We are a consumer toy brand and want a battery fire engine that turns itself into a standing robot, for children of three and up.
A contract toy factory will make it: it has a toolroom, plastics moulding, decorating and assembly lines, and outside suppliers of castings, sheet, wire and turned parts, rubber, motors and electronics.

1. Volume: 100,000 a year.
2. As a truck it has a cab, wheels and a ladder, and measures at most 220 mm long, 95 mm wide and 140 mm high. As a robot it has a head, arms and legs, and stands at least 220 mm tall.
3. The arms must open visibly: the robot is at least 30 mm wider than the truck.
4. Mass with batteries: at most 500 g.
5. It changes either way by itself within 4 s, and holds both forms without power.
6. It drives on smooth floors in both forms at 0.15 to 0.30 m/s. When blocked it finds its own way out. There is no remote control.
7. It must not tip over on a 5 degree slope in either form.
8. It has flashing lights and sound, and runs at 4.5 V from three AA cells (IEC LR6, 14.5 mm across, 49.2 to 50.5 mm long).
9. The truck's ladder turns full circle and rises at least 40 degrees by hand. From its tip the child squirts water at least 0.5 m, pressing with no more than 15 N. The toy carries at least 25 ml, and spills must stay out of the electrics.
10. A child who grips the body while it changes, or tugs the ladder's tip with 20 N, must not break it.
11. It meets EN 71-1 and EN IEC 62115. The battery compartment opens only with a tool, and its fasteners stay attached to the toy or the lid.

The designer's answer:

## What stays on the floor

The robot must drive while it stands, so the drive can't rise with the body. Batteries and motors are also heavy, and the slope asks for them low down. That settles the first choice. The other two follow from what three AA cells can supply.

| Choice | Option | At the brief's limits | Result |
|---|---|---|---|
| What stands up | Whole truck on its tail | A 220 mm truck only just makes 220 mm, with its wheels in the air | Loses |
| | Torso rising from a pedestal | 254 mm tall, wheels on the floor | Chosen |
| Power for the change | A motor each for torso, cab, deck and arms | Four motors stalled at 1 A draw 4 A | Loses |
| | One motor and links | One stalled motor, one gearbox | Chosen |
| Way out when blocked | Bump switches and a steering motor | One more motor, plus sensing | Loses |
| | Driven wheels in a free-turning cage | No sensor | Chosen |

## One hinge moves everything

Torso, cab, deck and pedestal form a four-bar linkage. Between pivots the torso is 105 mm long, the cab 60 mm and the deck 126 mm. The torso turns through 104 degrees and the deck through 80, while the cab tilts only 8 and becomes the robot's upper chest.

The cab turns about 96 degrees against the torso. A crank pin on it uses this to pull a slider 13.8 mm along the torso. Push links then swing the arm links through 35 degrees, and the width grows from about 85 to 125 mm. The deck's bracket lifts the head, and sprung legs follow the chest.

A slotted stay joins torso and deck. It runs free in the cycle and only checks a deck that is wrenched. If it alone held a 20 N tug at the tip of the standing robot's raised ladder, 219 mm from the deck's hinge, it would carry 20 × 219 / 91 = 48 N. In the truck its lever is only 20 mm, so there the cab's pivots have to take the tug.

## Enough torque to rise, too little to break

About 180 g rises, plus 35 g of water. Taking all of it at the torso's tip as a pessimistic estimate, the lift needs 0.215 × 9.81 × 0.105 = 0.22 N m.

A 130-size motor gives about 0.8 mN m at 9,000 rpm. A worm and 32-tooth wheel, two stages of 36:10 and a 32:10 sector make 1,327:1. With a quarter of the power getting through:

- torque: 0.0008 × 1,327 × 0.25 = 0.27 N m
- speed: 9,000 / 1,327 = 6.8 rpm, so 104 degrees take 2.6 s

The worm's lead angle is only 4.8 degrees, so friction above tan 4.8° = 0.08 holds the pose without current. With grease, and the travel motor shaking it, that must be tested. Such a lock would also let a child strip the teeth, so a sprung dog clutch sits on the output shaft. A 10 N spring makes it slip at about 0.3 N m on the lift. At that torque:

- the sector's teeth carry 0.3 / 0.0128 = 23 N, or 23 / (5.6 × 0.8 × 0.25) = 21 MPa
- the hardest-worked pinion of module 0.5 sees 10.4 / (2.5 × 0.5 × 0.25) = 33 MPa
- the 2 mm output shaft bends to about 165 MPa

Acetal yields at about 65 MPa and C10C wire above 250 MPa, so both carry these loads at first; wear and fatigue are still to be tested. The clutch also limits the drive's closing force at the torso's tip to 0.3 / 0.105 = 3 N. The body's weight adds about 2 N, and nearer the hinges the force is higher. A finger caught there could be crushed, so every gap that closes near a hinge must be covered, or stay too narrow for a finger or wide enough to free it, in every pose. That may cost room in the truck. Two cams work leaf switches at the ends of travel.

## Wheels that turn away from a wall

A second motor drives a vertical spindle through a worm, a lay gear and an idler. The spindle's pinion turns a crown wheel on the axle of two 15 mm wheels, at 29.3:1 overall. The cage round them turns freely. When the wheels are blocked, the same pinion walks the cage round until they can roll.

- Speed: 307 rpm × 47 mm = 0.24 m/s.
- Push: 0.0008 × 29.3 × 0.25 / 0.0075 = 0.8 N. A 5 degree slope takes 0.39 × 9.81 × sin 5° = 0.33 N.

## Water above, electrics below

The tank is the turntable itself, so no hose crosses the turning joint. Its pump has a 6.8 mm bore and a 6 mm stroke, about 0.2 ml a press. Pressed in 0.15 s through a 0.8 mm nozzle, that leaves at 0.2 / 0.15 / 0.50 = 2.7 m/s and would carry about 2.7² / 9.81 = 0.7 m at 45 degrees. The return spring reaches 8.4 N and the seal drags about 1 N.

The dip pipe draws from the tank's rear corner, which lies low in both forms. Sprung ball valves close in any pose. A silicone hose is clipped along the ladder, with a free bow at the pivot.

The rear body's top is closed, with a hood and kerb round the gearbox. The gearbox's opening at the ankle still lets water in to the lift motor and leaf switches, and sector and deck leave no room for a cover. The motor must be walled off up to its shaft, above a drain through the chassis floor, and the switches must give way to sealed ones. The cab is open round the head, so the lamp board and its plug must be sealed too.

## Materials and processes

At 100,000 a year, moulds pay for almost every shape. Most outer shells get 1.5 mm walls and about 1 degree of draft, and slides form the cross holes.

| Family | Material | Process |
|---|---|---|
| Chassis, body, cab, deck, torso, tank, ladder | ABS | Injection moulded |
| Gears, ankle, cage, slider, links, stay | Acetal | Injection moulded |
| Worms | PA6 | Moulded, split along the axis |
| Windows | Smoked PS | Injection moulded |
| Wheel faces | ABS | Moulded, chromed |
| Drive tyres, stacks, piston ring, plug | TPE | Moulded |
| Pins and shafts | C10C steel | Headed or pointed from wire, knurled, nickel-plated |
| Cell contacts | 301 spring strip | Stamped, nickel-plated |
| Clutch and leg springs | Spring steel | Coiled |
| Pump and valve springs | 304 stainless | Coiled |
| Boards | FR4 | Etched, placed |

Motors, speaker, switches, screws, valve balls and O-rings are bought.

## Leads that can't hurt the speaker

Both motors, the limit switches, the speaker and the lamps plug into one board. Only the lamp leads cross moving hinges, clipped along the torso. On 4.5 V direct current the 32 ohm speaker would take 4.5² / 32 = 0.63 W against its 0.5 W rating. It therefore gets the only three-pin plug. A slide switch cuts everything, and resettable fuses cover stalled motors.

## Building it and opening it

1. Close the gearbox round the lift motor, gears and ankle.
2. Fit electrics, cage and travel gears to the chassis, then foot plate and gearbox.
3. Screw on the torso.
4. Slide on the rear body with deck, tank and ladder already fitted, and screw it from below.
5. Press in the stay's pin and fit the rear axle and wheels. Then pin the cab frame, screw on the cab, and add legs and arms.
6. Fit cells and door.

The owner opens only the cell door, whose captive M2.5 screw runs in a steel nut. The tank and windows are cemented and can't be serviced.

## Check against the brief

| Need | Verdict |
|---|---|
| Volume | Moulding suits it; assembly hours and cost still to be worked out |
| Truck 220 × 95 × 140 mm | Met: about 200 × 85 × 125 mm |
| Robot 220 mm tall | Met: 254 mm, to the nozzle's tip |
| Arms 30 mm wider | Met: about 40 mm |
| 500 g | Estimated at 390 g; to be weighed |
| Change in 4 s, pose held | Not met yet with the ladder left turned back and half raised; otherwise 2.6 s calculated if the clutch doesn't slip, to be tested on weak cells; the hold is to be tested too |
| 0.15 to 0.30 m/s, finds a way out | 0.24 m/s calculated; to be tested |
| 5 degree slope | To be tested in both forms |
| Three AA cells, lights, sound | Met: the largest cells take 43.5 of the bay's 43.8 mm and 50.5 of its 50.8 mm; lamp board and speaker are in |
| Ladder 40 degrees, full circle | Met: 45 degrees; it turns only when raised |
| 0.5 m jet, 15 N, 25 ml | About 0.7 m, 10 N and 35 ml estimated; to be tested |
| Spills | Not met yet, as water reaches the lift motor and its switches, and can reach the lamp board; to be tested |
| Gripping and tugging | Not met yet, as the ankle and the ladder's pivot are too weak for the tug; both and the stop still to be worked out, then tested |
| Standards | Door screw met; finger gaps not met yet; the rest to be tested |

Weak spots, of which I accept only the last:

- The clutch has a narrow window between the lift's 0.27 N m and its own 0.3 N m, and friction moves it. The dogs slope at 47 degrees on a 4.4 mm radius. As they part, the spring's force grows from 10 to 12.2 N. With a friction of only 0.1 they slip at about 12.2 × tan(47° + 6°) × 0.0044 × 3.2 = 0.23 N m, with almost no margin over the 0.22 N m needed to rise. Spring and dogs must be set to the measured friction before release.
- At the standing end a stop takes the load, not the clutch. Levering back the standing robot with 10 N, 120 mm above the ankle, puts about 100 N on a 12 mm arm. The brief's 20 N tug can first swing the ladder up to its stop, where its tip is 219 mm from the deck's hinge. That makes 20 × 219 × 0.78 / 12 = 285 N, as the deck turns 0.78 times as fast as the torso. The ankle's tang, 19 mm wide and 3.2 mm thick, would bend to 20 × 219 × 0.78 / (19 × 3.2² / 6) = 105 MPa, and acetal yields at about 65 MPa. Stop and ankle must be worked out for this load and thickened where they fall short. The ladder's heel, about 8 mm behind its pivot, takes 20 × 182 / 8 = 455 N. With the tug added, the pivot's pin takes 475 N and presses on each of the tank's cheeks with 475 / 2 / (2 × 2.3) = 52 MPa, and ABS yields at about 45 MPa. The load passes from cheek to ladder over about 3.1 mm, which would bend the 2 mm pin to about 475 / 2 × 3.1 / 0.785 = 940 MPa, far beyond its yield. Pin and cheeks must both be thickened.
- The child must lay the ladder forward before the truck changes; nothing enforces it. Turned back and half raised, it would hit the floor as the deck rises. The board must hold back the change until the ladder presses a sealed switch on the deck, whose leads then cross the deck's hinge. Whether the ladder's rubber rings hold it down against the switch's spring must still be checked.
- The lamps and the two motors share a two-pin plug. A swap shows only in the trial run after assembly.

I still have to draw the changes to finger gaps, gearbox, lamp board, clutch, stop, ankle, ladder pivot and ladder switch; the model below shows the toy without them. I won't release it until all of them are in.

design.py (build123d, millimetres) builds the pieces and their assembly, and ends with product, the parts list, where each made piece names the folder of its shop programs. Its other words: bodies: what moves as one, the first standing still; joins: how the copies of a body hold; joints: a tree, each at 0 in the pose drawn; flexible: thin and springy; stops: copies that meet at the end of a range; loops: pins that close a linkage; couples: gears, screws, belts and cables; followers: pushed along until they touch; rolls: how it runs on the floor; springs: their two ends; cables: drawn only; order: each copy with the way it comes from, and how far; show: about six seconds of the product at work; along: threaded on before the wire is fixed; bends: pressed aside as the other moves; yearly: how many are made in a year; spec: the ratings, loads, sizes and flows of such a product; drives: what moves each axis; tools: tool points with their payload. Part 1 of 4:

FILE: design.py
"""Self-transforming fire truck robot, drawn standing. X is forward, Y the robot's left, Z up."""
import functools
import math

from build123d import *


# ---- Shop sizes
WALL = 1.5
DRAFT = 1
PIN, RUN, SNUG, TIGHT = 2, 2.25, 2.15, 1.97  # steel pin, its running bore, its close running bore, its knurled seat
PIN_HEAD, PIN_HEAD_HIGH, PIN_POINT = 3.4, 0.8, (0.3, 0.6)
LEAD_IN = 0.4
PEG, PEG_HOLE = 2.15, 2.2  # cemented
WORM_BORE = 1.95  # on the knurled shaft of a motor
SCREW, PILOT, CLEAR, BOSS = 2.3, 1.84, 2.6, 4.8
SIDES = (1, -1)  # left, right

# ---- Main linkage: (x, z) of each pivot, and the angle of each link above its place in the truck
ANKLE, LIFT = (62, 50), 104
DECK_HINGE, DECK_RISE = (-11.7, 62), 80
CAB_CORNER, CAB_TILT = (0, 171), 8
CAB_FRONT_PIVOT, CAB_REAR_PIVOT = (67, -26), (20.2, 10.9)  # in the cab
ARM_CRANK = (58.8, -21.2)  # in the cab; its pin drives the arm slider
STAY_ROOT, STAY_PIN = (76, -11.3), (98, -8)  # in the torso, in the deck
STAY_SLOT = (46.6, 54.8)  # the stay runs free in the cycle, and only checks a deck that is wrenched

# ---- Chassis
FLOOR, RIM = 5.5, 11
TAIL, NOSE = -25.5, 99.5
REAR_HALF, FRONT_HALF, SILL_HALF, SILL_START = 28.5, 31.5, 38, 19
WHEEL_D, WHEEL_IN, WHEEL_WIDE, AXLE_LONG = 30, 29.3, 8, 69
AXLE_Z = WHEEL_D / 2
FACE_D, FACE_SUNK, FACE_PEG_R, SPOKES = 24.4, 1.7, 4, 10
FASCIA_X, FASCIA_TOP = 67.1, 44
BODY_POSTS, POST_TOP = [(-14.5, 21), (-14.5, -21), (57, -23)], 40
WELL_SEAMS = (-32, 32)
FOOT_SCREWS = [(83, 26.2), (83, -26.2)]

# ---- Cell bay for three IEC LR6 (AA) cells, 14.5 across and 49.2 to 50.5 long
CELL_LONG, CELL_PITCH, CELL_Z = 50.3, 14.5, 13
CELL_X = [12 + k * CELL_PITCH for k in range(3)]
BAY_X, BAY_HALF, BAY_TOP = (4.5, 48.5), 25.5, 22
BAY_SCREW = (35.3, 21.5)
DOOR_SCREW, DOOR_TONGUE, DOOR_BRIDGE = (-0.5, 0), (-16, -8), (51.5, 54.5)
CAPTIVE_D, CAPTIVE_NECK, CAPTIVE_LONG, CAPTIVE_THREAD, DOOR_HOLE = 2.5, 1.7, 8, 3, 2.1  # DIN 7964 screw: its neck stays in the door's hole
NUT_Z, NUT_FLATS, NUT_HIGH = 9, 5, 2  # ISO 4032 M2.5
NUT_BOSS, NUT_LIP = 8.2, 0.9  # the boss's rim is heat-staked over the nut
STRIP, CONTACT_Y, CONTACT_Z, CONTACT_HIGH, CONTACT_WIDE = 0.2, 27, 5.7, 14.8, 11.5
LEAF_WIDE, LEAF_ROOT, LEAF_LONG, LEAF_BEND, LEAF_R, LEAF_GAP = 7, 1.4, 8.6, 13, 0.8, 0.8
LEAF_FREE = 7  # degrees more when free: the tips then stand 47.6 apart, so the shortest cell gets 2.8 N and the longest 5.6 N
BARBS, BARB_OUT, BARB_LONG = (7, 11), 0.45, 2  # on both edges of a contact; they bite 0.3 into the ends of its slot
TAB_WIDE, TAB_HIGH, TAB_EYE = 3, 6, ((0, 18.9), 1.2)
BRIDGES = [(CELL_X[0] + CELL_PITCH / 2, 1), (CELL_X[1] + CELL_PITCH / 2, -1)]
TERMINALS = [(CELL_X[0], -1), (CELL_X[2], 1)]

# ---- Electrics
BOARD_AT, BOARD_SIZE, BOARD_THICK = (10, 15, 26), (40, 22), 1.2
BOARD_HOLES = [(-4, -7.5), (16.5, 7.5)]
SOCKETS = {  # x, y, the way that its row runs, and its pins
    "supply": (-17.3, 5, 90, 2), "speaker": (-16.5, -1.8, 90, 3), "lamps": (-16.5, -7.7, 0, 2), "lift": (-10.5, -7.5, 0, 2),
    "travel": (16.5, 2.3, 0, 2), "limits": (16.5, -4, 90, 4)}
SOCKET_PITCH, PLUG_HIGH, LEAD_D = 1.25, 4.5, 0.7  # Molex PicoBlade, 1 A
SUPPLY_PITCH, SUPPLY_HIGH, SUPPLY_D = 2, 8, 1.1  # JST PH, 2 A, with 24 AWG leads
LAMP_AT, LAMP_SIZE, LAMP_HOLES, LAMP_PADS_Y = (57.4, 0, 24), (7.5, 36), [(0, 9.5), (0, -9.5)], -15.3
LAMP_WAY, LAMP_WAY_D = (56, -23.5), 5.8  # passes the lamp lead's plug
SWITCH_AT, SWITCH_HOLES, SWITCH_THROW = (-7.5, 0, 11.5), 15, 3
SPEAKER_AT, SPEAKER_D = (-17.5, 0, 21), 27

# ---- Gears
MODULE, SECTOR_MODULE, PINION_SHIFT, BACKLASH = 0.5, 0.8, 0.25, 0.12
PINION_TEETH = 10
WORM_R, WORM_LONG, WORM_ON = 3, 11, 2.2  # pitch radius, length, gap to the motor's face
LEAD = math.pi * MODULE
# travel: worm, lay gear, idler, spindle gear; spindle pinion, crown wheel: 29.3 to 1. The cage's journal and all gears are greased
SWIVEL_X, WELL_D, DOME_D, DOME_TOP = 91.5, 43, 37.4, 17.1
LAY_TEETH, IDLER_TEETH, SPINDLE_TEETH, CROWN_TEETH = 16, 32, 22, 16
CROWN_MODULE, CROWN_PINION_TEETH, CROWN_ROOT, CROWN_TIP = 0.6, 12, 0.8, -0.5
CROWN_COG = [(4.55, 0.6, 0.2), (5.7, 0.7, 0.1)]  # radius, and half the tooth's width at root and tip
LAY_AT, IDLER_AT = (66.5, -4), (78, -0.6)
GEAR_Z, GEAR_WIDE, GEAR_PIN_LONG, GEAR_FLOAT = 19.4, 2.6, 5.8, 0.2
DRIVE_MOTOR = (LAY_AT[0] - LAY_TEETH * MODULE / 2 - WORM_R, 2.3, GEAR_Z + GEAR_WIDE / 2)
DRIVE_WHEEL_D, DRIVE_WHEEL_IN, DRIVE_WHEEL_WIDE = 15, 9.5, 3.5
DRIVE_AXLE_Z = DRIVE_WHEEL_D / 2
CAGE_D, CAGE_LOW, CAGE_TOP, CAGE_SCREW_X, CAGE_SEAT, CAGE_RIB = 33, 2.8, 15, 10.5, 3.6, (7.3, 8.9)
# lift: worm and wheel, two spur stages, output pinion and sector: 1327 to 1
WORM_WHEEL_TEETH, WHEEL_TEETH, SECTOR_TEETH = 32, 36, 32
OUTPUT_WAY, MIDDLE_WAY = 203, -42
WORM_Y, BOX_HALF, BOX_WALL = -10.3, 15.5, 1.3
BOX_LOW = {1: 31, -1: 24.6}  # floor of the left and the right half
BOX_SCREWS, BOX_NOSE_SCREW = [(5.5, 37), (32.3, 45.8)], (69.2, 35.4)
BOX_FEET, BOX_FOOT_Z = [(44, 22.3), (44, -20), (5.8, -16.5)], 31
BOX_DOWELS, OUTPUT_SEAT_END = [(32.5, 41.7), (47, 26.8)], 19.3
BOX_LEAD_WAY, BOX_LEAD_Y = [(34, 32.35), (37.5, 32.35), (37.5, 36.2), (34, 36.2)], 8  # passes the plug of the limit switches
GUARD_R, GUARD_WAY, GUARD_Y = 13.8, 126, 7.6  # hood over the sector: inner radius, the angle of its mouth, its open side
GUARD_CHEEK = [(48.5, 54), (53.4, 54), (53.4, 55.2), (57.6, 55.2), (53.2, 62), (50.6, 59.7), (48.5, 56.5)]
LIFT_MOTOR_X = 37.3
SECTOR_Y, CLUTCH_Y, CLUTCH_DOGS, DOG_HIGH = (8, 13.6), 3.2, 6, 0.8
DOG_R, DOG_ROOT, DOG_TIP = (3.6, 5.2), 19, 10  # a dog's inner and outer end, and half its angle at root and tip
SECTOR_COUNT, SECTOR_LEAD = 12, 0.9  # the sector's teeth, and how many pitches the first stands past the pinion in the robot
STOP_R, STOP_PLAY, STOP_BACK = (9.8, 14), 0.2, [(74, 41), (74, 43.1), (69.9, 44.2)]  # the standing stop: its face, degrees to the sector's end, its back
CAM_LOBE = [(2.8, 45), (4.2, 18), (5.45, 0), (5.45, -12), (2.8, -40)]  # radius, and degrees of lift before its end
STANDING_CAM_Y, FOLDED_CAM_Y = (SECTOR_Y[0], 0.4), (-0.4, -3.6)  # each over its own switch
COLLAR_Y, CLUTCH_HUB, CLUTCH_SPRING, CLUTCH_FREE = -3.3, 2.6, (6, 0.6, 4.7), 8.4  # outside, wire, fitted length; 10 N as fitted

# ---- Rear body and foot plate
BODY_TOP, BODY_FRONT = 53, 65.5
BODY_ROWS = [(RIM, -27.3, 33), (44, -26.2, 32.3), (46.5, -22.3, 30), (BODY_TOP, -21, 29.3)]  # z, rear x, half width
FENDER = [(-24.4, RIM), (-23.6, 33), (-21.8, 35), (-14.5, 35), (-11.5, 38), (10.5, 38), (22.5, 24), (23, RIM)]
FENDER_ROOM = [(-22.9, RIM - 1), (-22.1, 32.4), (-21.1, 33.5), (-13.9, 33.5), (-10.9, 36.5), (9.8, 36.5), (21, 23.4), (21.5, RIM - 1)]
ARCH = [(-19, RIM - 1), (-18.5, 22), (-9, 31.7), (8, 31.7), (18, 22), (18.5, RIM - 1)]
FENDER_HALF, LEDGE_TOP, LEDGE_END = 39, 14.5, 59
BOX_HOOD = [(34.8, 52), (41.5, 56.8, 3), (47.1, 56.8), (47.2, 55), (64.9, 55), (65, 52)]  # with a kerb against spilt water
BOX_ROOM, BOX_ROOM_HALF = [(36, 40), (36.2, 51.2), (42, 55.3), (70, 55.3), (70, 40)], 18.7
LOCKER_PEGS, LOCKER_HOLE = [(42, 22), (52, 34)], 3
HINGE_LUG = (9.3, 12.3)
FOOT_BACK, FOOT_TOP = 69.3, 19.5
HUMP = [(FOOT_BACK, 17), (FOOT_BACK + 0.3, 30.5), (80, 30.3), (101, 24.7), (103, 22.3), (110.5, 20), (111, 17)]
LEG_PIVOT, LEG_LUG, LEG_LEAN = (74.5, 26), (27.5, 30), 0.6
LEG_SPRING_Y, LEG_WIRE, LEG_COIL_R, LEG_COILS, LEG_WIRE_ARM, LEG_WIRE_OPEN, LEG_WIRE_TURN = 24.5, 0.3, 2.5, 4, 9, 116, 178
LEG_HUB_D, LEG_HUB, LEG_ARBOR_D, LEG_END_PLAY = 6.2, (14.1, 24.3), 4, 0.2
LEG_LEDGE_X, LEG_LEDGE_Y, LEG_LEDGE_Z, LEG_LIP_THICK, LEG_LIP_HIGH = (-4.4, -2.4), (23.5, 27.2), (6, 9.5), 1.2, 1.4

# ---- Torso (x along the folded truck from the ankle), with the layers in which the arm links swing
UPPER_LAYER, LOWER_LAYER, PUSH_LAYER, BACK_LAYER = (-13, -10), (-9.7, -6.7), (-6.4, -4.2), (-3.9, -2.5)
TORSO_HALF, SHOULDER_HALF, SHOULDER_X, SHOULDER_Z, TORSO_EAR = 11.8, 20.5, (63, 87), -13.2, (8.5, 11)
TANG_Z, TANG_SCREWS, TANG_TIP = (-1.2, 2), [(16.5, 6), (16.5, -6)], 29
BACK_SCREWS = [(25.5, 7.5), (25.5, -7.5), (77.5, 9.2), (77.5, -9.2)]
LEAD_CLIPS = [(44, -9.3), (72, -14.5)]
CHEST_SCREWS = [(57.5, 7.9), (57.5, -7.9)]
UPPER_ROOT, LOWER_ROOT, POST_D = (80.1, 17), (71, 14.5), 2.8
SLIDER_PEG, SLIDER_HALF, PUSH_AT, LINK_WIDE = (47.7, 6), 5, 16.3, 4.8
LINK_HUB, PUSH_PIN_LONG = (UPPER_LAYER[0], BACK_LAYER[0] - 0.2), 5.8  # both links bear on the whole length of their posts
CHEST_ROWS = [  # z, half width, x of the breastbone, x at the flank
    (71, 9, 67.5, 66.3), (75, 13, 68.7, 66.3), (84, 21, 69.2, 65.3), (92, 20.5, 69.6, 65), (107, 22, 71.5, 65.5),
    (120, 24, 71.3, 66), (134, 25, 68.5, 65.2), (138.5, 20.5, 66.3, 64.3)]
CHEST_DEEP = 3.9
CHEST_PLATES = [  # (y, z) outline and height of each raised plate on the left half; its last edge is a ramp for the leg that slides over it
    ([(10.8, 112), (2.8, 116), (2.8, 123), (13, 132), (18, 133), (21, 129.5)], 1.2),
    ([(23, 130), (23.2, 133.6), (19, 134), (21.8, 130.2)], 0.7),
    ([(13.3, 111), (16.5, 117.5), (22.3, 121.5), (21.5, 115.5)], 0.7),
    ([(9, 100.3), (4.8, 101), (4.8, 106.5), (10.5, 109.8), (13.3, 107.5), (13.3, 102.5)], 0.9),
    ([(14.7, 87), (15.7, 89.5), (19.3, 91.3), (19.3, 88)], 0.5)]
CHEST_RAMP = 14
CHEST_COLLAR = [(1.5, 131), (7, 133.5), (10.5, 140)]
LEG_TIP, LEG_BACK, LEG_SKI_R = [(12.6, 55), (19.5, 58.5)], -7.2, 7  # (y, z) of the tip's slanted edge; its back is rounded like a ski
CHEST_BADGES = [  # plates across the breastbone
    ([(5.2, 92), (4.2, 105.5), (4.2, 114.5)], 1.3),
    ([(5, 85), (7.3, 76.5), (9.5, 76.5), (11.3, 91), (9.7, 93), (6.3, 87.8)], 0.8),
    ([(3.2, 72), (3.8, 77), (3.6, 82)], 1.1)]

# ---- Arms (x along the panel, y outward from the plate's inner face)
ARM_AT, ARM_SPLAY = (63.5, 49.5, -30.2), 8  # in the torso
UPPER_EYE, LOWER_EYE = (-3.5, -4), (-13, -4)
PANEL_IN, PANEL_OUT = 4, 5.5
PANEL_TOP = 21
PANEL = [(-51, -8), (-51, 25.5, 1), (-23, 25.5, 1), (-21, PANEL_TOP), (35.3, PANEL_TOP), (36, 12), (42, 12), (42, -8.3)]
PANEL_CORNER = [(40, PANEL_OUT), (50, PANEL_OUT, 7), (53.6, -7.3)]  # the bumper's end, from above
PANEL_ARCH = [(-20, -8), (-19.5, 4), (-14, 15), (-8, 20), (13, 20), (20.5, 12), (25, 1), (25, -8),
              (21.5, -8), (21, 1), (17.8, 10.3), (11.8, 17), (-7, 17), (-11.6, 13.1), (-16.5, 3.3), (-17, -8)]
DUMMY_AT, DUMMY_D, DUMMY_OUT, TREADS = (2.5, 0), 31, 10.5, 36
PANEL_VALVES = [(-46.2, 1.3), (-35.8, 1.3)]
ARM_SCREWS = [(-29.3, 15.3), (20.3, 7)]
GUN_AT, GUN_WAY, GUN_Y, GUN_LONG, GUN_STOP = (-21.6, 11.5), -99.5, -2.6, 37, (6, -7.25)
GUN_CAM = [(15, -9, 1), (21.5, -2.6)]  # the grip rides on the foot plate and lifts the muzzle off the floor as the truck folds

# ---- Cab (origin at its rear lower corner)
CAB_ROWS = [  # z, rear x, front x, half width, radius of the front corners
    (-9, 0, 69.8, 37.3, 8), (18, 0.5, 67.3, 36.1, 7.5), (19.3, 0.6, 65.7, 35.7, 5.5), (43, 1.5, 61.3, 34.3, 5),
    (46, 2.3, 60, 33.2, 5), (47.8, 4.3, 57.5, 30.3, 4)]
CAB_STEP, HATCH_GAP, HATCH_END, VISOR_Z = 55.5, 19.6, 47, (42.8, 45.3)
DOOR_SEAM = (54.2, 54.9, -1, 42.3)
SIDE_WINDOW = [(10, 41.3, 1), (47, 41.3, 1), (47, 21.3, 1), (10.5, 23.5, 4)]
WINDSCREEN_HALF, WINDSCREEN_Z, PANE = 27.8, (20.7, 41.6), 1.2
CAB_MASK = [(30.2, 17), (29.3, -9), (23.5, -24), (22.3, -33)]
GRILLE, GRILLE_RIBS = [(28, 7.5, 1), (26, -4.5, 1.5)], 6
STEP_HALF, STEP_TOP = 11, -28.5
STACK_Y, STACK_D, STACK_X, STACK_PEGS = 30.3, 3.4, -2.2, (24, 39)
STACK_BARB, STACK_BARB_LONG = 3, 2  # the soft pegs snap in behind the cab's wall
CAB_SCREWS = [(x, s * 26) for x in (24, 42) for s in SIDES]
FRAME_Z, FRAME_RIB, FRAME_POST, FRAME_CHEEK, FRAME_EAR = (17.5, 19), 6, 29, (17.5, 19.7), (5.15, 8.55)
HEAD_AT, HEAD_PIVOT, HEAD_SWING, HEAD_SCREW_Z = (25, 0, 50), (45, 42), 65, 8.5
HEAD_FRONT = [(0, 11.3, -1, 24.6), (4, 11, -0.8, 24.4), (8, 9.4, -0.5, 23), (11, 6.8, 0, 20.5), (13, 4.2, 0.6, 16), (14.2, 1.8, 2, 11)]
HEAD_BACK = [(0, 11.3, -1, 24.6), (-3, 11, -0.6, 24.2), (-6, 9.8, 1.5, 22.5), (-8.5, 7.6, 4.5, 20), (-10, 4.5, 8, 17)]
HEAD_OUTLINE = [(0.55, 0.03), (0.85, 0.22), (1, 0.52), (0.92, 0.76), (0.54, 0.94)]  # shares of half width and height
NECK_THICK, FINGER_AT, FINGER_D = 2.4, (31.2, 38.8), 4
NECK_HEEL = (1.7, 3.7, -6.5)  # back, front and end of the heel that stops the head upright

# ---- Deck (origin on its hinge), turret and ladder
DECK_TOP, DECK_LOW, DECK_HALF, HOOD_HALF = 2.5, -8.5, 31.2, 19.25
DECK_SIDE = [(-5, DECK_LOW), (-2.2, DECK_TOP), (64, DECK_TOP), (69, 4.5), (97, 4.5), (103, -2), (108, -3.8), (113, -3.8), (113.3, DECK_LOW)]
DECK_ROOM = [(-3.7, DECK_LOW - 1), (-1, 1), (64.3, 1), (69.3, 3), (96.3, 3), (102.2, -3.3), (107.7, -5.3), (111.6, -5.3), (111.9, DECK_LOW - 1)]
HOOD_TOP = [(96, -3.8), (96.2, 4.5), (107.8, 4.5), (108.4, 24), (115, 38.3), (149, 36), (150, 37.5), (155, 37.2)]
HOOD_EDGE = [(155.3, 31.4), (118, 33.8), (113.8, 23), (113.3, DECK_LOW)]
HOOD_ROOM = [(90, DECK_LOW - 1), (90.3, 3), (109.3, 3), (109.9, 23.7), (115.9, 36.7), (153.5, 34.4), (154.2, DECK_LOW - 1)]
BRACKET_SCREWS, BRACKET_Z, BRACKET_CHEEK, BRACKET_X = [(95, 9), (95, -9)], (-3, -1.5), (14.4, 17.2), (86.5, 106)
LEAF_SCREWS, HINGE_LEAF_Z = [(7.5, 4), (7.5, -4)], (-5.1, -3.6)
TURRET_X, HUB_D, HUB_LONG, HUB_CAP_THICK, FRICTION_RING = 22.6, 14.6, 2.7, 2, (15, 1.5)
TANK_X, TANK_HALF, TANK_HIGH, TANK_FLOOR = (-30, 29), 28, 10.5, 1.5
TANK_SLOTS = [[(x, 4.2), (x + 8.5, 4.2), (x + 8.5, 5.6), (x, 5.6)] for x in (-22, 4.5)]
TOWER_TOP, TOWER_CHEEK = 33.5, (10, 12.3)
PUMP_AT, PUMP_BORE, PUMP_TOP, PUMP_STROKE = (-6.3, -21), 6.8, 37.5, 6
PISTON_Z, PUMP_FLOOR, OUTLET_AT, OUTLET_TOP, BALL = 29.5, TANK_HIGH, (14, -21), 16.5, 2.5
PIP_D, PIP_TOP = 4.2, 12.5  # centres the pump's spring and houses the inlet's
FILLER_AT, FILLER_TOP = (14, 0), 22.5  # on the upper tank, which it fills to 35 ml
BARB_Z, BARB_TIP, SPIGOT, INLET_SEAT, OUTLET_SEAT, VALVE_LIFT = 2.4, 16.5, 4.3, 5.85, 9.05, 0.78
VALVE_SPRING, VALVE_FREE, VALVE_POCKET = (2, 0.12, 2.8), 3.1, 2.2  # outside, wire, fitted length; they seat the balls in any pose
VALVE_PEGS = [(-1.5, -17.4), (10.5, -17.4)]
DIP_X, DIP_Z, DIP_D, DIP_BORE = -25.5, 3.6, 3.8, 1.9  # the pump draws from the corner that lies lowest in truck and robot
HOSE_D, HOSE_SHANK, HOSE_BARB = 3, 2.75, 3.2  # silicone tube of 2 mm bore, and its spigots
RISER, BARB_BORE = (1.5, BARB_Z + 0.9), (0.9, 0.2)  # diameter and inner end of the elbow's two bores
PISTON_HEAD, RING_GROOVE, RING_LIP = 4.4, (2, 1.2, 3.2), 7.1  # the groove's radius, bottom and top; the free diameter of the ring's lip
PUMP_SPRING, PUMP_FREE = (5.8, 0.6, PISTON_Z - PUMP_FLOOR), 25.5  # outside, wire, fitted length; 4.4 N at rest and 8.4 N pressed
LADDER_PIVOT, LADDER_HALF, RUNG_Z = (-20.6, 41.5), 9.2, (-0.4, 1.1)
LADDER_RISE = 45
LADDER_SIDE = [(-9.3, -2), (17, -5.5), (64, RUNG_Z[0]), (158, RUNG_Z[0]), (158, 5.7), (152, 5.7, 8), (142.5, 11.4), (102, 11.9),
               (102, 13.2), (32, 15), (21, 13.8), (-8.8, 11)]
LADDER_THICK, LADDER_ROOT = 2.1, [(-7.5, 0.35), (-7, -2), (14, -4.8), (20, 0.35), (14, 9), (-6, 9)]
LADDER_RING, LADDER_GROOVE, LADDER_HUB = (6, 1.5), 0.4, 11.4  # bore and cord of the rubber rings that keep the ladder set
HEEL_X, HOSE_CLIPS = -6, (4, 9)  # the heel's front end, and the rungs that grip the hose
LADDER_BAYS = [(33.2, 19.5, 3), (105, 12.5, 3)]  # start, pitch and count of the lattice in each length
RUNG_START, RUNG_PITCH, RUNGS = 42, 11, 11
HOSE_BOW = [(34, -20.7, 18.9), (39, -17.5, 18.5), (41.5, -11, 17.5), (39.5, 0, 16), (35.5, 11, 16), (32.5, 17.5, 20), (31.5, 19, 26.5),
            (34, 15.5, 32), (39.5, 8, 34.5)]  # on the turret
HOSE_RUN = [(66.3, 2.3, -4), (71, 0.4, 0.7), (77, 0, 3.1), (84, 0, 2.7), (92, 0, 2.7), (136, 0, 2.7), (143, 0, 2.7), (148.3, 0, 3.1), (154.5, 0, 6),
            (160.5, 0, 12), (165.5, 0, 15)]  # on the ladder
BASKET_X, BASKET_HALF, BASKET_Z = (155, 174), 16.5, (-4.5, 19)
NOZZLE_Z, NOZZLE_LONG, NOZZLE_HOLE, NOZZLE_TAIL = 15.3, 8, 3.3, -5.5
JET, JET_START = 0.8, 3
BASKET_SOCKET = [(s * y, z) for s in SIDES for y, z in ((LADDER_HALF + 0.05, -0.45), (LADDER_HALF + 0.05, 5.75), (2, 5.75), (2, 10))[::s]]  # notched for the hose


# ---- Frames and places that follow from the sizes
def pitched(x, z, angle):
    """A frame at (x, z) whose x axis is raised by angle."""
    return Location((x, 0, z), (0, -angle, 0))


def polar(at, radius, angle):
    return at[0] + radius * math.cos(math.radians(angle)), at[1] + radius * math.sin(math.radians(angle))


def bearing(start, end):
    return math.degrees(math.atan2(end[1] - start[1], end[0] - start[0]))


def seen(frame, other, at):
    """A point (x, z) of the other frame, in this one."""
    p = (frame.inverse() * other * Pos(at[0], 0, at[1])).position
    return p.X, p.Z


WORLD = Location()
TORSO, CAB, DECK = pitched(*ANKLE, LIFT), pitched(*CAB_CORNER, CAB_TILT), pitched(*DECK_HINGE, DECK_RISE)
TURRET = DECK * Pos(TURRET_X, 0, DECK_TOP + 0.03)
LADDER = TURRET * Pos(LADDER_PIVOT[0], 0, LADDER_PIVOT[1])
LEG = pitched(*LEG_PIVOT, LEG_LEAN)
ARM = {s: TORSO * Location((ARM_AT[0], s * ARM_AT[1], ARM_AT[2]), (0, 0, s * ARM_SPLAY)) for s in SIDES}
TORSO_TIP, CRANK_IN_TORSO = seen(TORSO, CAB, CAB_FRONT_PIVOT), seen(TORSO, CAB, ARM_CRANK)
DECK_TIP, FINGER_IN_DECK = seen(DECK, CAB, CAB_REAR_PIVOT), seen(DECK, CAB, FINGER_AT)
UPPER_TIP, LOWER_TIP = (polar(polar(ARM_AT, x, ARM_SPLAY), y, ARM_SPLAY + 90) for x, y in (UPPER_EYE, LOWER_EYE))
PUSH_TIP = polar(LOWER_ROOT, PUSH_AT, bearing(LOWER_ROOT, LOWER_TIP))
OUTPUT_AT = polar(ANKLE, (SECTOR_TEETH + PINION_TEETH) * SECTOR_MODULE / 2, OUTPUT_WAY)
SECTOR_FIRST = OUTPUT_WAY - SECTOR_LEAD * 360 / SECTOR_TEETH
MIDDLE_AT = polar(OUTPUT_AT, (WHEEL_TEETH + PINION_TEETH) * MODULE / 2, MIDDLE_WAY)
LOCKER_LEAN = bearing((BODY_ROWS[0][0], BODY_ROWS[1][2]), (BODY_ROWS[1][0], BODY_ROWS[0][2]))
CROWN_Y = CROWN_PINION_TEETH * CROWN_MODULE / 2
BALL_RISE, BALL_SHOULDER = BALL / math.sqrt(2), math.sqrt((BALL / 2) ** 2 - (VALVE_SPRING[0] / 2 - VALVE_SPRING[1]) ** 2)
LIFT_MOTOR_Z = OUTPUT_AT[1] - WORM_WHEEL_TEETH * MODULE / 2 - WORM_R


# ---- Features. An outline lists corners (a, b) or (a, b, radius): (x, y) along "z", (x, z) along "y", (y, z) along "x".
def spot(a, b, level, along):
    return Vector({"z": (a, b, level), "y": (a, level, b), "x": (level, a, b)}[along])


def rect(a0, a1, b0, b1, r=0):
    return [(a0, b0, r), (a1, b0, r), (a1, b1, r), (a0, b1, r)]


def hexagon(at, flats):
    return [polar(at, flats / math.sqrt(3), k * 60) for k in range(6)]


def flip_a(outline, side=-1):
    return [(side * p[0], *p[1:]) for p in outline]


def flip_b(outline, side=-1):
    return [(p[0], side * p[1], *p[2:]) for p in outline]


def both_a(half):
    return half + flip_a(half)[::-1]


def both_b(half):
    return half + flip_b(half)[::-1]


def loop(outline, level, along="z"):
    """The closed wire of an outline, with its corners rounded."""
    points, corners = [spot(p[0], p[1], level, along) for p in outline], []
    for k, p in enumerate(points):
        r = outline[k][2] if len(outline[k]) > 2 else 0
        back, on = (points[k - 1] - p).normalized(), (points[(k + 1) % len(points)] - p).normalized()
        half = math.radians(back.get_angle(on)) / 2
        reach = r / math.tan(half)
        corners.append((p + back * reach, p + (back + on).normalized() * (r / math.sin(half) - r) if r else None, p + on * reach))
    edges = []
    for k, (first, middle, last) in enumerate(corners):
        if middle is not None:
            edges.append(Edge.make_three_point_arc(first, middle, last))
        following = corners[(k + 1) % len(corners)][0]
        if (following - last).length > 1e-6:
            edges.append(Edge.make_line(last, following))
    return Wire(edges)


def prism(outline, start, end, along="z", draft=DRAFT, edge=0):
    """The outline, drawn at start and extruded to end, narrowing by the draft; edge rounds the far rim."""
    way = spot(0, 0, end - start, along)
    solid = Solid.extrude(Face(loop(outline, start, along)), way)
    if draft:
        walls = [f for f in solid.faces() if abs(f.normal_at().dot(way.normalized())) < 0.5]
        solid = solid.draft(walls, Plane(spot(0, 0, start, along), z_dir=way), draft)
    return solid.fillet(edge, solid.faces().sort_by(Axis((0, 0, 0), way))[-1].edges()) if edge else solid


def rod(at, d, start, end, along="z", draft=DRAFT, edge=0):
    """A round boss or hole of diameter d at start, narrowing toward end."""
    way, long = spot(0, 0, end - start, along), abs(end - start)
    plane = Plane(spot(at[0], at[1], start, along), z_dir=way)
    solid = Solid.make_cone(d / 2, d / 2 - long * math.tan(math.radians(draft)), long, plane) if draft else Solid.make_cylinder(d / 2, long, plane)
    return solid.fillet(edge, solid.faces().sort_by(Axis((0, 0, 0), way))[-1].edges()) if edge else solid


def web(profile, y0, y1, wide_z, narrow_z):
    """A plate with a side profile, y0 to y1 thick at wide_z and drafted toward narrow_z."""
    xs = [p[0] for p in profile]
    return prism(profile, min(y0, y1) - 1, max(y0, y1) + 1, "y", 0) & prism(rect(min(xs) - 2, max(xs) + 2, y0, y1), wide_z, narrow_z, draft=0.6)


def turned(profile, at=(0, 0)):
    """A profile of (radius, z) revolved about an upright axis."""
    return Solid.revolve(Face(loop(profile, 0, "y")), 360, Axis.Z).moved(Pos(*at, 0))


def pad(*sizes, **options):
    add(prism(*sizes, **options))


def pocket(*sizes, **options):
    add(prism(*sizes, **options), mode=Mode.SUBTRACT)


def boss(places, *sizes, **options):
    add([rod(at, *sizes, **options) for at in places])


def bore(places, *sizes, **options):
    add([rod(at, *sizes, **options) for at in places], mode=Mode.SUBTRACT)


def hole(places, d, start, end, along="z"):
    """A pin or screw hole without draft."""
    bore(places, d, start, end, along, 0)


def pilot(places, start, end, along="z"):
    """A blind hole for a tapping screw, with its lead-in."""
    bore(places, PILOT, start, end, along, 0.55)
    bore(places, SCREW, start, start + math.copysign(0.4, end - start), along, 35)


def lead_in(places, d, face, toward, along="z"):
    """The chamfer at the mouth of a hole of diameter d that runs from the face toward that level."""
    way = math.copysign(1, toward - face)
    bore(places, d + 2 * LEAD_IN + 0.2, face - way * 0.1, face + way * (LEAD_IN + 0.1), along, 45)


def tooth(teeth, module, shift, angle):
    """Root, flank and tip points up one side of an involute tooth and down the other."""
    pitch, pressure = teeth * module / 2, math.radians(20)
    base, root, tip = pitch * math.cos(pressure), pitch - (1.25 - shift) * module, pitch + (0.95 + shift) * module
    half = (math.pi / 2 + 2 * shift * math.tan(pressure) - BACKLASH / 2 / module) / teeth + math.tan(pressure) - pressure
    low = max(base, root + 0.1 * module)
    width = lambda r: math.degrees(half - math.tan(math.acos(min(base / r, 1))) + math.acos(min(base / r, 1)))
    side = [(r, width(r)) for r in (root, low, (low + tip) / 2, tip)]
    return [polar((0, 0), r, angle - w) for r, w in side] + [polar((0, 0), r, angle + w) for r, w in side[::-1]]


def gear(teeth, start, end, shift=0, module=MODULE, along="z", count=None, first=0):
    """Spur teeth with one tooth at the angle first; with count, only a sector of that many."""
    rows = [[spot(*p, start, along) for p in tooth(teeth, module, shift, first + k * 360 / teeth)] for k in range(count or teeth)]
    edges = []
    for k, p in enumerate(rows):
        edges += [Edge.make_line(p[0], p[1]), Edge.make_three_point_arc(*p[1:4]), Edge.make_line(p[3], p[4]),
                  Edge.make_three_point_arc(*p[4:7]), Edge.make_line(p[6], p[7])]
        onward = [spot(0, 0, start, along)] if count and k == count - 1 else []
        path = [p[7], *onward, rows[(k + 1) % len(rows)][0]]
        edges += [Edge.make_line(a, b) for a, b in zip(path, path[1:])]
    return Solid.extrude(Face(Wire(edges)), spot(0, 0, end - start, along))


def meshing(way, teeth, phase, other_teeth):
    """The angle of a tooth of the gear that lies in direction way from a gear with a tooth at phase."""
    return way + 180 + 180 / other_teeth - (phase - way) * teeth / other_teeth


# ---- Pedestal
def chassis_plan(inset=0):
    return both_b([(TAIL + inset, REAR_HALF - inset, 2.5 - inset), (SILL_START + inset, REAR_HALF - inset),
                   (SILL_START + inset, FRONT_HALF - inset), (NOSE - inset, FRONT_HALF - inset, 2 - inset)])


def nut_pocket(top):
    """The hexagon that keeps the door's nut from turning."""
    return prism(hexagon(DOOR_SCREW, NUT_FLATS - 0.06), NUT_Z, top, draft=0)


def make_chassis():
    swivel, (motor_x, motor_y, motor_z) = [(SWIVEL_X, 0)], DRIVE_MOTOR
    with BuildPart() as part:
        pad(chassis_plan(), RIM, FLOOR)
        pocket(chassis_plan(WALL), RIM, FLOOR + WALL)
        for s in SIDES:
            pad(rect(SILL_START, NOSE + 0.5, s * (FRONT_HALF - 1), s * SILL_HALF), RIM, RIM - WALL, draft=0)
        # well and dome of the swivel, with the journal of its cage
        boss(swivel, WELL_D, RIM, 2)
        boss(swivel, DOME_D, RIM, DOME_TOP)
        add(rod(swivel[0], WELL_D + 0.2, FLOOR + 1, RIM) & prism(chassis_plan(1), FLOOR, RIM, draft=0))
        bore(swivel, WELL_D - 2 * WALL - 0.3, 2, RIM - WALL)
        bore(swivel, DOME_D - 2.8, RIM - WALL, DOME_TOP - WALL)
        boss(swivel, 8, DOME_TOP, GEAR_Z - 0.2, draft=0)
        hole(swivel, 5.25, RIM, GEAR_Z)
        for angle in WELL_SEAMS:
            add(prism(rect(WELL_D / 2 - 0.8, WELL_D / 2 + 0.3, -0.4, 0.4), RIM, 2).rotate(Axis.Z, angle).moved(Pos(SWIVEL_X, 0, 0)))
        boss([IDLER_AT], BOSS, DOME_TOP, GEAR_Z - 0.2, draft=0)
        boss([LAY_AT], 5, FLOOR + 1, GEAR_Z - 0.2, draft=0.6)
        hole([LAY_AT, IDLER_AT], TIGHT, GEAR_Z + GEAR_WIDE + GEAR_FLOAT - GEAR_PIN_LONG, GEAR_Z)  # the pins are pressed to the floor
        lead_in([LAY_AT, IDLER_AT], TIGHT, GEAR_Z - GEAR_FLOAT, 0)
        # wheel wells
        for s in SIDES:
            add(web([(-19, RIM), (-18.5, 24), (-10, 33), (10, 33), (20.5, 21.5), (21, RIM)], s * (REAR_HALF - WALL), s * REAR_HALF, RIM, 34))
        hole([(0, AXLE_Z)], RUN, -REAR_HALF, REAR_HALF, "y")
        # cell bay with slots for its contacts
        pad(both_b([(BAY_X[0] - WALL, 28.3), (SILL_START + 1, 28.3), (SILL_START + 1, 28.8), (BAY_X[1] + WALL, 28.8)]), FLOOR + 0.5, BAY_TOP, draft=0.6)
        pocket(rect(*BAY_X, -BAY_HALF, BAY_HALF), FLOOR, BAY_TOP - WALL, draft=0.6)
        for s in SIDES:
            add(prism(rect(BAY_X[0] - 0.5, BAY_X[1] + 0.5, s * 12.8, s * 14.3), BAY_TOP - 1, CELL_Z + 4.5) - [rod((x, CELL_Z), 14.6, -20, 20, "y", 0) for x in CELL_X])
        for places, wide in ((BRIDGES, CONTACT_WIDE + CELL_PITCH), (TERMINALS, CONTACT_WIDE)):
            for x, s in places:
                pocket(rect(x - wide / 2 - 0.25, x + wide / 2 + 0.25, s * (CONTACT_Y - 0.5), s * (CONTACT_Y + 0.17)), FLOOR, BAY_TOP - WALL, draft=0.55)
                pocket(rect(x - wide / 2 + 0.8, x + wide / 2 - 0.8, s * 24, s * (CONTACT_Y - 0.1)), FLOOR, BAY_TOP - WALL, draft=0.55)
        for x, s in TERMINALS:
            pocket(rect(x - 2, x + 2, s * BAY_HALF, s * (CONTACT_Y + 0.02)), BAY_TOP - WALL, BAY_TOP + 3.5, draft=0)
        # bridge for the door's tongue, moulded through a window, and the seat of the door's nut
        pad(rect(*DOOR_BRIDGE, DOOR_TONGUE[0] - 1.7, DOOR_TONGUE[1] + 1.7), FLOOR, FLOOR - 2.9, draft=0)
        pocket(rect(*DOOR_BRIDGE, DOOR_TONGUE[0] - 0.2, DOOR_TONGUE[1] + 0.2), FLOOR + WALL, FLOOR - WALL - 0.1, draft=0)
        boss([DOOR_SCREW], NUT_BOSS, FLOOR + 1, NUT_Z + NUT_HIGH + NUT_LIP)
        add(nut_pocket(NUT_Z + NUT_HIGH), mode=Mode.SUBTRACT)
        bore([DOOR_SCREW], 4.4, FLOOR, NUT_Z - WALL, draft=10)
        hole([DOOR_SCREW], CAPTIVE_D + 0.4, FLOOR, NUT_Z + NUT_HIGH + NUT_LIP)
        # corner posts behind the legs
        for s in SIDES:
            pad(flip_b([(FASCIA_X, 16), (FASCIA_X + 1.9, 16), (FASCIA_X + 1.9, 29.9), (FASCIA_X, 29.9)], s), FLOOR + 1, FASCIA_TOP, draft=0.55)
        # cradle of the travel motor
        for y, half, seat in ((motor_y - 1.6, 5.5, 6.2), (motor_y + 25.1, 8.5, 10.2)):
            pad(rect(motor_x - half, motor_x + half, y, y + WALL), FLOOR + 1, motor_z + 2.5, draft=0.6)
            pocket([(motor_x - seat / 2 - 0.2, 30), (motor_x - seat / 2, motor_z - seat / 2 + 0.05, seat / 2 - 0.1),
                    (motor_x + seat / 2, motor_z - seat / 2 + 0.05, seat / 2 - 0.1), (motor_x + seat / 2 + 0.2, 30)], y - 0.05, y + WALL + 0.05, "y", 0)
        # screw posts for the rear body, foot plate, gearbox and board
        for places, low, wide in ((BODY_POSTS, FLOOR, 8.2), ([BAY_SCREW], BAY_TOP - WALL, 7.9)):
            boss(places, wide, low + 1, POST_TOP, draft=0.55)
            bore(places, wide - 2.7, low, POST_TOP - WALL, draft=0.55)
            hole(places, CLEAR, POST_TOP - WALL, POST_TOP)
        boss(FOOT_SCREWS, 7.6, FLOOR + 1, 9.5, draft=0)
        hole(FOOT_SCREWS, 5, FLOOR, 8)
        hole(FOOT_SCREWS, CLEAR, 8, 9.5)
        boss(BOX_FEET, BOSS, BAY_TOP, BOX_FOOT_Z)
        pilot(BOX_FEET, BOX_FOOT_Z, BAY_TOP + 0.5)
        board_posts = [(BOARD_AT[0] + x, BOARD_AT[1] + y) for x, y in BOARD_HOLES]
        boss(board_posts, BOSS, BAY_TOP, BOARD_AT[2])
        pilot(board_posts, BOARD_AT[2], BAY_TOP - WALL)
        pad(rect(-11.5, -6.3, 22.7, 24.3), FLOOR + 1, BOARD_AT[2], draft=0.55)  # bears the board beside its supply socket
        # switch seat, speaker cradle and sound slots
        switch_posts = [(SWITCH_AT[0], s * SWITCH_HOLES / 2) for s in SIDES]
        boss(switch_posts, 4.4, FLOOR + 1, SWITCH_AT[2])
        pilot(switch_posts, SWITCH_AT[2], FLOOR + 0.9)
        pocket(rect(SWITCH_AT[0] - 1.8, SWITCH_AT[0] + 1.8, -3.4, 3.4), FLOOR, FLOOR + WALL, draft=0)
        for s in SIDES:
            pad(rect(SPEAKER_AT[0] - 1.8, SPEAKER_AT[0] + 4, s * 11, s * 15.4), FLOOR + 1, 28, draft=0.6)
            pocket(rect(SPEAKER_AT[0] - 0.2, SPEAKER_AT[0] + 2.4, s * 10, s * 13.75), 28, FLOOR + WALL, draft=0.55)
        for y in (-7, 0, 7):
            pocket(rect(-21, -19.3, y - 2.5, y + 2.5), FLOOR, FLOOR + WALL, draft=0)
    return part.part


def make_door():
    with BuildPart() as part:
        pad(rect(BAY_X[0] - 1, BAY_X[1] + 1, -27.8, 27.8, 2), FLOOR, FLOOR - WALL, draft=0)
        pad(rect(BAY_X[1], 53.7, *DOOR_TONGUE, 1), FLOOR, FLOOR - WALL, draft=0)
        pad(rect(DOOR_SCREW[0] - 3.3, BAY_X[0], -4, 4, 3), FLOOR, FLOOR - WALL, draft=0)
        pad(rect(1, BAY_X[0], -4, 4), FLOOR, FLOOR - WALL, draft=0)
        hole([DOOR_SCREW], DOOR_HOLE, FLOOR, FLOOR - WALL)
        for y in (-15, 15):
            pad(rect(BAY_X[0] + 4.5, BAY_X[1] - 1, y - 0.5, y + 0.5), FLOOR, FLOOR + 0.3, draft=0)
    return part.part


def leaf_cut(x):
    """The U that frees one spring leaf of a cell contact."""
    half, top = LEAF_WIDE / 2, LEAF_ROOT + LEAF_LONG + math.radians(LEAF_BEND) * (LEAF_R + 0.43 * STRIP)
    return [(x - half - LEAF_GAP, LEAF_ROOT - 0.3), (x - half, LEAF_ROOT - 0.3), (x - half, top, 0.4), (x + half, top, 0.4), (x + half, LEAF_ROOT - 0.3),
            (x + half + LEAF_GAP, LEAF_ROOT - 0.3), (x + half + LEAF_GAP, top + LEAF_GAP, 0.4), (x - half - LEAF_GAP, top + LEAF_GAP, 0.4)]


def contact_outline(wide, tab=0):
    top = [(TAB_WIDE / 2, CONTACT_HIGH, 0.4), (TAB_WIDE / 2, CONTACT_HIGH + tab, 0.6)] if tab else []
    barbs = [p for z in BARBS for p in ((wide / 2, z - 0.3), (wide / 2 + BARB_OUT, z), (wide / 2, z + BARB_LONG))]
    return both_a([(wide / 2, 0, 0.6), *barbs, (wide / 2, CONTACT_HIGH, 0.6)] + top)


def contact_plate(outline, leaves):
    pad(outline, 0, STRIP, draft=0)
    centre = (LEAF_ROOT, STRIP + LEAF_R)
    arc = lambda r: [polar(centre, r, -90 + LEAF_BEND * k / 2) for k in range(3)]
    inner, outer = arc(LEAF_R), arc(LEAF_R + STRIP)
    for x in leaves:
        pocket(leaf_cut(x), 0, STRIP, draft=0)
        pocket(rect(x - LEAF_WIDE / 2 - 0.1, x + LEAF_WIDE / 2 + 0.1, LEAF_ROOT, LEAF_ROOT + LEAF_LONG + 0.5), 0, STRIP, draft=0)
        pad(outer + [polar(outer[2], LEAF_LONG, LEAF_BEND), polar(inner[2], LEAF_LONG, LEAF_BEND)] + inner[::-1], x - LEAF_WIDE / 2, x + LEAF_WIDE / 2, "x", 0)


def make_bridge_contact():
    with BuildPart() as part:
        contact_plate(contact_outline(CONTACT_WIDE + CELL_PITCH), [s * CELL_PITCH / 2 for s in SIDES])
    return part.part


def make_terminal_contact():
    with BuildPart() as part:
        contact_plate(contact_outline(CONTACT_WIDE, TAB_HIGH), [0])
        hole([TAB_EYE[0]], TAB_EYE[1], 0, STRIP)
    return part.part


def body_skin(inset=0, front=BODY_FRONT, top=BODY_TOP):
    """The rear body's stepped outside, or the room that lies inset within it."""
    rows = [(z - inset * 0.4 if 0 < k < 3 else z, x, y) for k, (z, x, y) in enumerate(BODY_ROWS)]
    rows[-1] = (top, *rows[-1][1:])
    return Solid.make_loft([loop(both_b([(x + inset, y - inset, 2.6 - inset), (front - (z - RIM) * 0.012, y - inset)]), z) for z, x, y in rows], ruled=True)


def fender(outline, half):
    return prism(outline, -45, 45, "y", 0) & prism(rect(-40, 40, -half, half), RIM, 45)

def make_rear_body():
    posts = BODY_POSTS + [BAY_SCREW]
    with BuildPart() as part:
        add(body_skin())
        add(fender(FENDER, FENDER_HALF))
        pad(rect(20, LEDGE_END, -FENDER_HALF - 0.5, FENDER_HALF + 0.5, 1), RIM, LEDGE_TOP, draft=3, edge=0.5)
        add(body_skin(WALL, BODY_FRONT + 3, BODY_TOP - WALL), mode=Mode.SUBTRACT)
        add(fender(FENDER_ROOM, FENDER_HALF - WALL), mode=Mode.SUBTRACT)
        pocket(rect(20.5, LEDGE_END - WALL, -FENDER_HALF + 1, FENDER_HALF - 1), RIM, LEDGE_TOP - WALL)
        pocket(ARCH, -45, 45, "y", 0)
        # the closed top sheds water; a hood and a kerb stand round the gearbox
        add(prism(rect(BODY_FRONT - 2, BODY_FRONT + 1, -35, 35), BODY_TOP - 0.5, FASCIA_TOP + 0.3, draft=0.6) & body_skin())
        add(web(BOX_HOOD, -BOX_ROOM_HALF - WALL, BOX_ROOM_HALF + WALL, BODY_TOP - 2, 60))
        add(web(BOX_ROOM, -BOX_ROOM_HALF, BOX_ROOM_HALF, FASCIA_TOP, 60), mode=Mode.SUBTRACT)
        boss(posts, 5, BODY_TOP - WALL, POST_TOP)
        pilot(posts, POST_TOP, BODY_TOP - WALL)
        # lugs of the deck's hinge
        x, z = DECK_HINGE
        for s in SIDES:
            add(web([(x - 2.7, BODY_TOP), (x - 2.3, z + 2.3, 2.2), (x + 2.3, z + 2.3, 2.2), (x + 2.6, 56), (x + 4.5, BODY_TOP)],
                    s * (HINGE_LUG[0] - 0.1), s * HINGE_LUG[1], BODY_TOP, z + 3))
        hole([DECK_HINGE], TIGHT, -15, 15, "y")
        lead_in([DECK_HINGE], TIGHT, 0.1 - HINGE_LUG[1], 0, "y")
        for s in SIDES:
            hole(LOCKER_PEGS, LOCKER_HOLE, s * 30, s * 35, "y")
    return part.part


def body_side(z):
    """The rear body's half width at a height on its lower wall."""
    (z0, _, y0), (z1, _, y1) = BODY_ROWS[:2]
    return y0 + (y1 - y0) * (z - z0) / (z1 - z0)


def make_locker(side):
    """Equipment locker; y = 0 is the rear body's wall."""
    with BuildPart() as part:
        pad(rect(37.3, 58, LEDGE_TOP + 0.2, 29, 1.5), 0, 6.3, "y", 3, edge=0.7)
        pad([(37.8, 26), (57.5, 26), (57.5, 43.3, 3.5), (37.8, 43.3, 3.5)], 0, 5.6, "y", 4, edge=1.6)
        pad([(24, 16.3), (39, 16.3), (39, 36.5), (18.5, 36.5), (18.5, 34), (26.5, 25), (26.5, 19)], 0, 1.6, "y", 0)
        pad(rect(20, 38.5, 34.6, 36.2), 1, 2.4, "y", 10)
        pocket(rect(39.3, 56, LEDGE_TOP + 1.8, 41.5, 1.5), 0, 4.2, "y", 3)
        # framed valve on the lower door
        pad(rect(39.3, 48.3, 17.5, 25), 6, 6.7, "y", 0)
        pocket(rect(40, 47.6, 18.2, 24.3), 6.7, 6.3, "y", 0)
        boss([(43.8, 21.2)], 4.8, 6, 6.8, "y", 0)
        hole([(43.8, 21.2)], 2.6, 6.8, 6.3, "y")
        boss(LOCKER_PEGS, 4.2, 4.4, 0, "y")
        boss(LOCKER_PEGS, LOCKER_HOLE - 0.1, 0, -1.4, "y", 0)
        if side < 0:
            mirror(about=Plane.XZ, mode=Mode.REPLACE)
    return part.part


def make_left_locker():
    return make_locker(1)


def make_right_locker():
    return make_locker(-1)


def foot_skin(inset=0):
    """The foot plate's outside, or the room that lies inset within it."""
    back = FOOT_BACK - 3 * bool(inset)
    plate = prism(both_b([(back, FRONT_HALF - inset), (NOSE - inset, FRONT_HALF - inset)]), RIM, FOOT_TOP - inset, draft=0)
    plate &= prism([(back - 1, RIM), (NOSE - inset, RIM), (NOSE - 0.8 - inset, 17.5 - inset, 2 - inset), (90, FOOT_TOP - inset), (back - 1, FOOT_TOP - inset)], -40, 40, "y", 0)
    plate &= prism(both_a([(FRONT_HALF - inset, RIM), (FRONT_HALF - 1.3 - inset, FOOT_TOP - inset, 0)]), back - 1, NOSE + 1, "x", 0)
    nose = rod((SWIVEL_X, 0), 44 - 2 * inset, RIM, FOOT_TOP - 0.2 - inset, draft=5, edge=0 if inset else 1.2)
    hump = prism([(back, 17)] + [(back if k == 0 else x - inset * 0.3, z - inset) for k, (x, z) in enumerate(HUMP[1:-1])] + [(111 - inset, 17)], -20, 20, "y", 0)
    hump &= prism(both_b([(back - 5, 15.4 - inset), (113 - inset, 11.3 - inset, 8 - inset)]), 17, 31, draft=7)
    return (plate + nose + hump) - prism([(50, 0), (back - 0.1, 0), (back + 0.4, 40), (50, 40)], -40, 40, "y", 0)


def make_foot_plate():
    x, z = LEG_PIVOT
    with BuildPart() as part:
        add(foot_skin())
        for s in SIDES:
            add(web([(FOOT_BACK, FOOT_TOP), (x - 2.6, z + 2.9, 2.3), (x + 2.4, z + 2.9, 2.3), (x + 8, FOOT_TOP)], s * LEG_LUG[0], s * LEG_LUG[1], FOOT_TOP, 31))
            pad(flip_b([(85.5, 15.5), (85.5, 28.5), (97, 27), (97, 23.6), (93, 23.3), (93, 20.7), (97, 20.4), (97, 17.3)], s), 17.7, FOOT_TOP + 0.6, draft=8)
        add(prism(both_b([(81.5, 9.8, 1), (100, 8.3, 1)]), 20, 35) & prism([(x, z + 0.4) for x, z in HUMP], -20, 20, "y", 0))  # raised panel on the hump
        add(foot_skin(WALL), mode=Mode.SUBTRACT)
        boss(FOOT_SCREWS, BOSS, FOOT_TOP - 1, 9.5)
        pilot(FOOT_SCREWS, 9.5, FOOT_TOP - WALL)
        for s in SIDES:
            hole([LEG_PIVOT], TIGHT, s * 10, s * 31, "y")
            lead_in([LEG_PIVOT], TIGHT, s * (LEG_LUG[1] - 0.05), 0, "y")
    return part.part


def make_rear_wheel():
    """Axis along z, outer face up."""
    r, web_z = WHEEL_D / 2, WHEEL_WIDE - FACE_SUNK
    with BuildPart() as part:
        add(turned([(0, -0.5), (2.3, -0.5), (2.4, web_z - WALL), (r - 2, web_z - WALL), (r - 1.9, 0), (r, 0, 0.6), (r - 0.15, WHEEL_WIDE, 1.2),
                    (FACE_D / 2 + 0.15, WHEEL_WIDE), (FACE_D / 2 + 0.15, web_z), (0, web_z)]))
        hole([(0, 0)], TIGHT, -0.5, AXLE_LONG / 2 - WHEEL_IN)  # the axle is pressed to the floor
        lead_in([(0, 0)], TIGHT, -0.5, 1)
        hole([(s * FACE_PEG_R, 0) for s in SIDES], PEG_HOLE, web_z - WALL, web_z)
    return part.part


def make_wheel_face():
    r = FACE_D / 2
    with BuildPart() as part:
        add(turned([(r - 1.4, 0), (r, 0), (r, 2.1, 0.5), (r - 1.2, 2.1, 0.4)]))
        add(turned([(0, 0), (5.4, 0), (5.2, 1.5), (2.2, 1.5), (1.9, 2.3, 0.4), (0, 2.3)]))
        for k in range(SPOKES):
            for s in SIDES:
                root, tip = polar((0, 0), 4.6, k * 360 / SPOKES + s * 4), polar((0, 0), r - 0.8, k * 360 / SPOKES + s * 9.5)
                across = bearing(root, tip) + 90
                pad([polar(root, 0.5, across), polar(tip, 0.5, across), polar(tip, -0.5, across), polar(root, -0.5, across)], 0, 1.7, draft=0)
        boss([polar((0, 0), 3.5, 90 + k * 72) for k in range(5)], 1.2, 1.5, 2, draft=0)
        boss([(s * FACE_PEG_R, 0) for s in SIDES], PEG, 0, -1.5, draft=0)
    return part.part


# ---- Travel drive
def make_worm():
    slope, half = math.tan(math.radians(20)), LEAD / 4 + 0.08
    root, clear = WORM_R - 1.25 * MODULE, WORM_R + 1.4 * MODULE
    gap = [(root, 1.25 * MODULE * slope - half), (clear, -half - 1.4 * MODULE * slope), (clear, half + 1.4 * MODULE * slope), (root, half - 1.25 * MODULE * slope)]
    groove = Solid.sweep(Face(loop(gap, 0, "y")), Wire([Edge.make_helix(LEAD, LEAD, WORM_R)]), is_frenet=True)
    with BuildPart() as part:
        add(rod((0, 0), 2 * WORM_R + 2 * MODULE, 0, WORM_LONG, draft=0).rotate(Axis.Z, 90))
        for k in range(-1, math.ceil(WORM_LONG / LEAD) + 1):
            add(groove.moved(Pos(0, 0, k * LEAD + 0.3)), mode=Mode.SUBTRACT)
        hole([(0, 0)], WORM_BORE, 0, WORM_LONG)
    return part.part


def worm_turn(reach, way):
    """How far to turn a worm so that its groove meets a tooth that lies reach along it, in direction way."""
    return way - (reach - 0.3) / LEAD * 360


def plain_gear(teeth, wide, bore_d, module=MODULE):
    with BuildPart() as part:
        add(gear(teeth, 0, wide, 0, module))
        hole([(0, 0)], bore_d, 0, wide)
    return part.part


def make_lay_gear():
    return plain_gear(LAY_TEETH, GEAR_WIDE, SNUG)


def make_idler():
    return plain_gear(IDLER_TEETH, GEAR_WIDE, SNUG)


def make_spindle_gear():
    return plain_gear(SPINDLE_TEETH, GEAR_WIDE, TIGHT)


def make_spindle_pinion():
    return plain_gear(CROWN_PINION_TEETH, GEAR_WIDE, TIGHT, CROWN_MODULE)


def make_crown_wheel():
    """z = 0 is the pitch plane; the teeth point down. The hub bears on the cage's rib, which keeps them in mesh."""
    rim, back = CROWN_COG[1][0] + 0.1, CAGE_RIB[0] - CROWN_Y
    cog = Solid.make_loft([loop(both_a([(root, CROWN_ROOT), (tip, CROWN_TIP)]), at, "x") for at, root, tip in CROWN_COG], ruled=True)
    with BuildPart() as part:
        add(turned([(0, CROWN_TIP), (1.95, CROWN_TIP), (2, CROWN_ROOT), (rim, CROWN_ROOT), (rim, 2.1), (2, 2.1), (1.95, back), (0, back)]))
        for k in range(CROWN_TEETH):
            add(cog.rotate(Axis.Z, k * 360 / CROWN_TEETH))
        hole([(0, 0)], TIGHT, CROWN_TIP, back)
    return part.part


def make_cage():
    screws = [(s * CAGE_SCREW_X, 0) for s in SIDES]
    with BuildPart() as part:
        add(turned([(CAGE_D / 2 - 1.3, CAGE_LOW), (CAGE_D / 2, CAGE_LOW), (CAGE_D / 2 - 0.2, CAGE_TOP + 0.3), (CAGE_D / 2 - 1.4, CAGE_TOP + 0.3),
                    (CAGE_D / 2 - 1.4, CAGE_TOP), (4, CAGE_TOP), (4, DOME_TOP - WALL - 0.03), (2.55, DOME_TOP - WALL - 0.03), (2.5, GEAR_Z - 0.1), (SNUG / 2, GEAR_Z - 0.1),
                    (SNUG / 2, CAGE_TOP - 1.3), (CAGE_D / 2 - 1.5, CAGE_TOP - 1.3)]))
        for s in SIDES:
            pad(rect(-12.9, 12.9, s * CAGE_RIB[0], s * CAGE_RIB[1]), CAGE_TOP - 1, CAGE_LOW, draft=0.6)
            pocket(rect(-5.5, 5.5, s * (DRIVE_WHEEL_IN - 0.4), s * (DRIVE_WHEEL_IN + DRIVE_WHEEL_WIDE + 0.4)), CAGE_TOP - 1.3, CAGE_TOP, draft=0)
        pocket(both_a([(1.2, CAGE_LOW), (RUN / 2, DRIVE_AXLE_Z + 1.05, 1.05)]), -9, 9, "y", 0)
        boss(screws, BOSS, CAGE_TOP - 1, CAGE_SEAT + 1.2)
        pilot(screws, CAGE_SEAT + 1.2, 11)
    return part.part
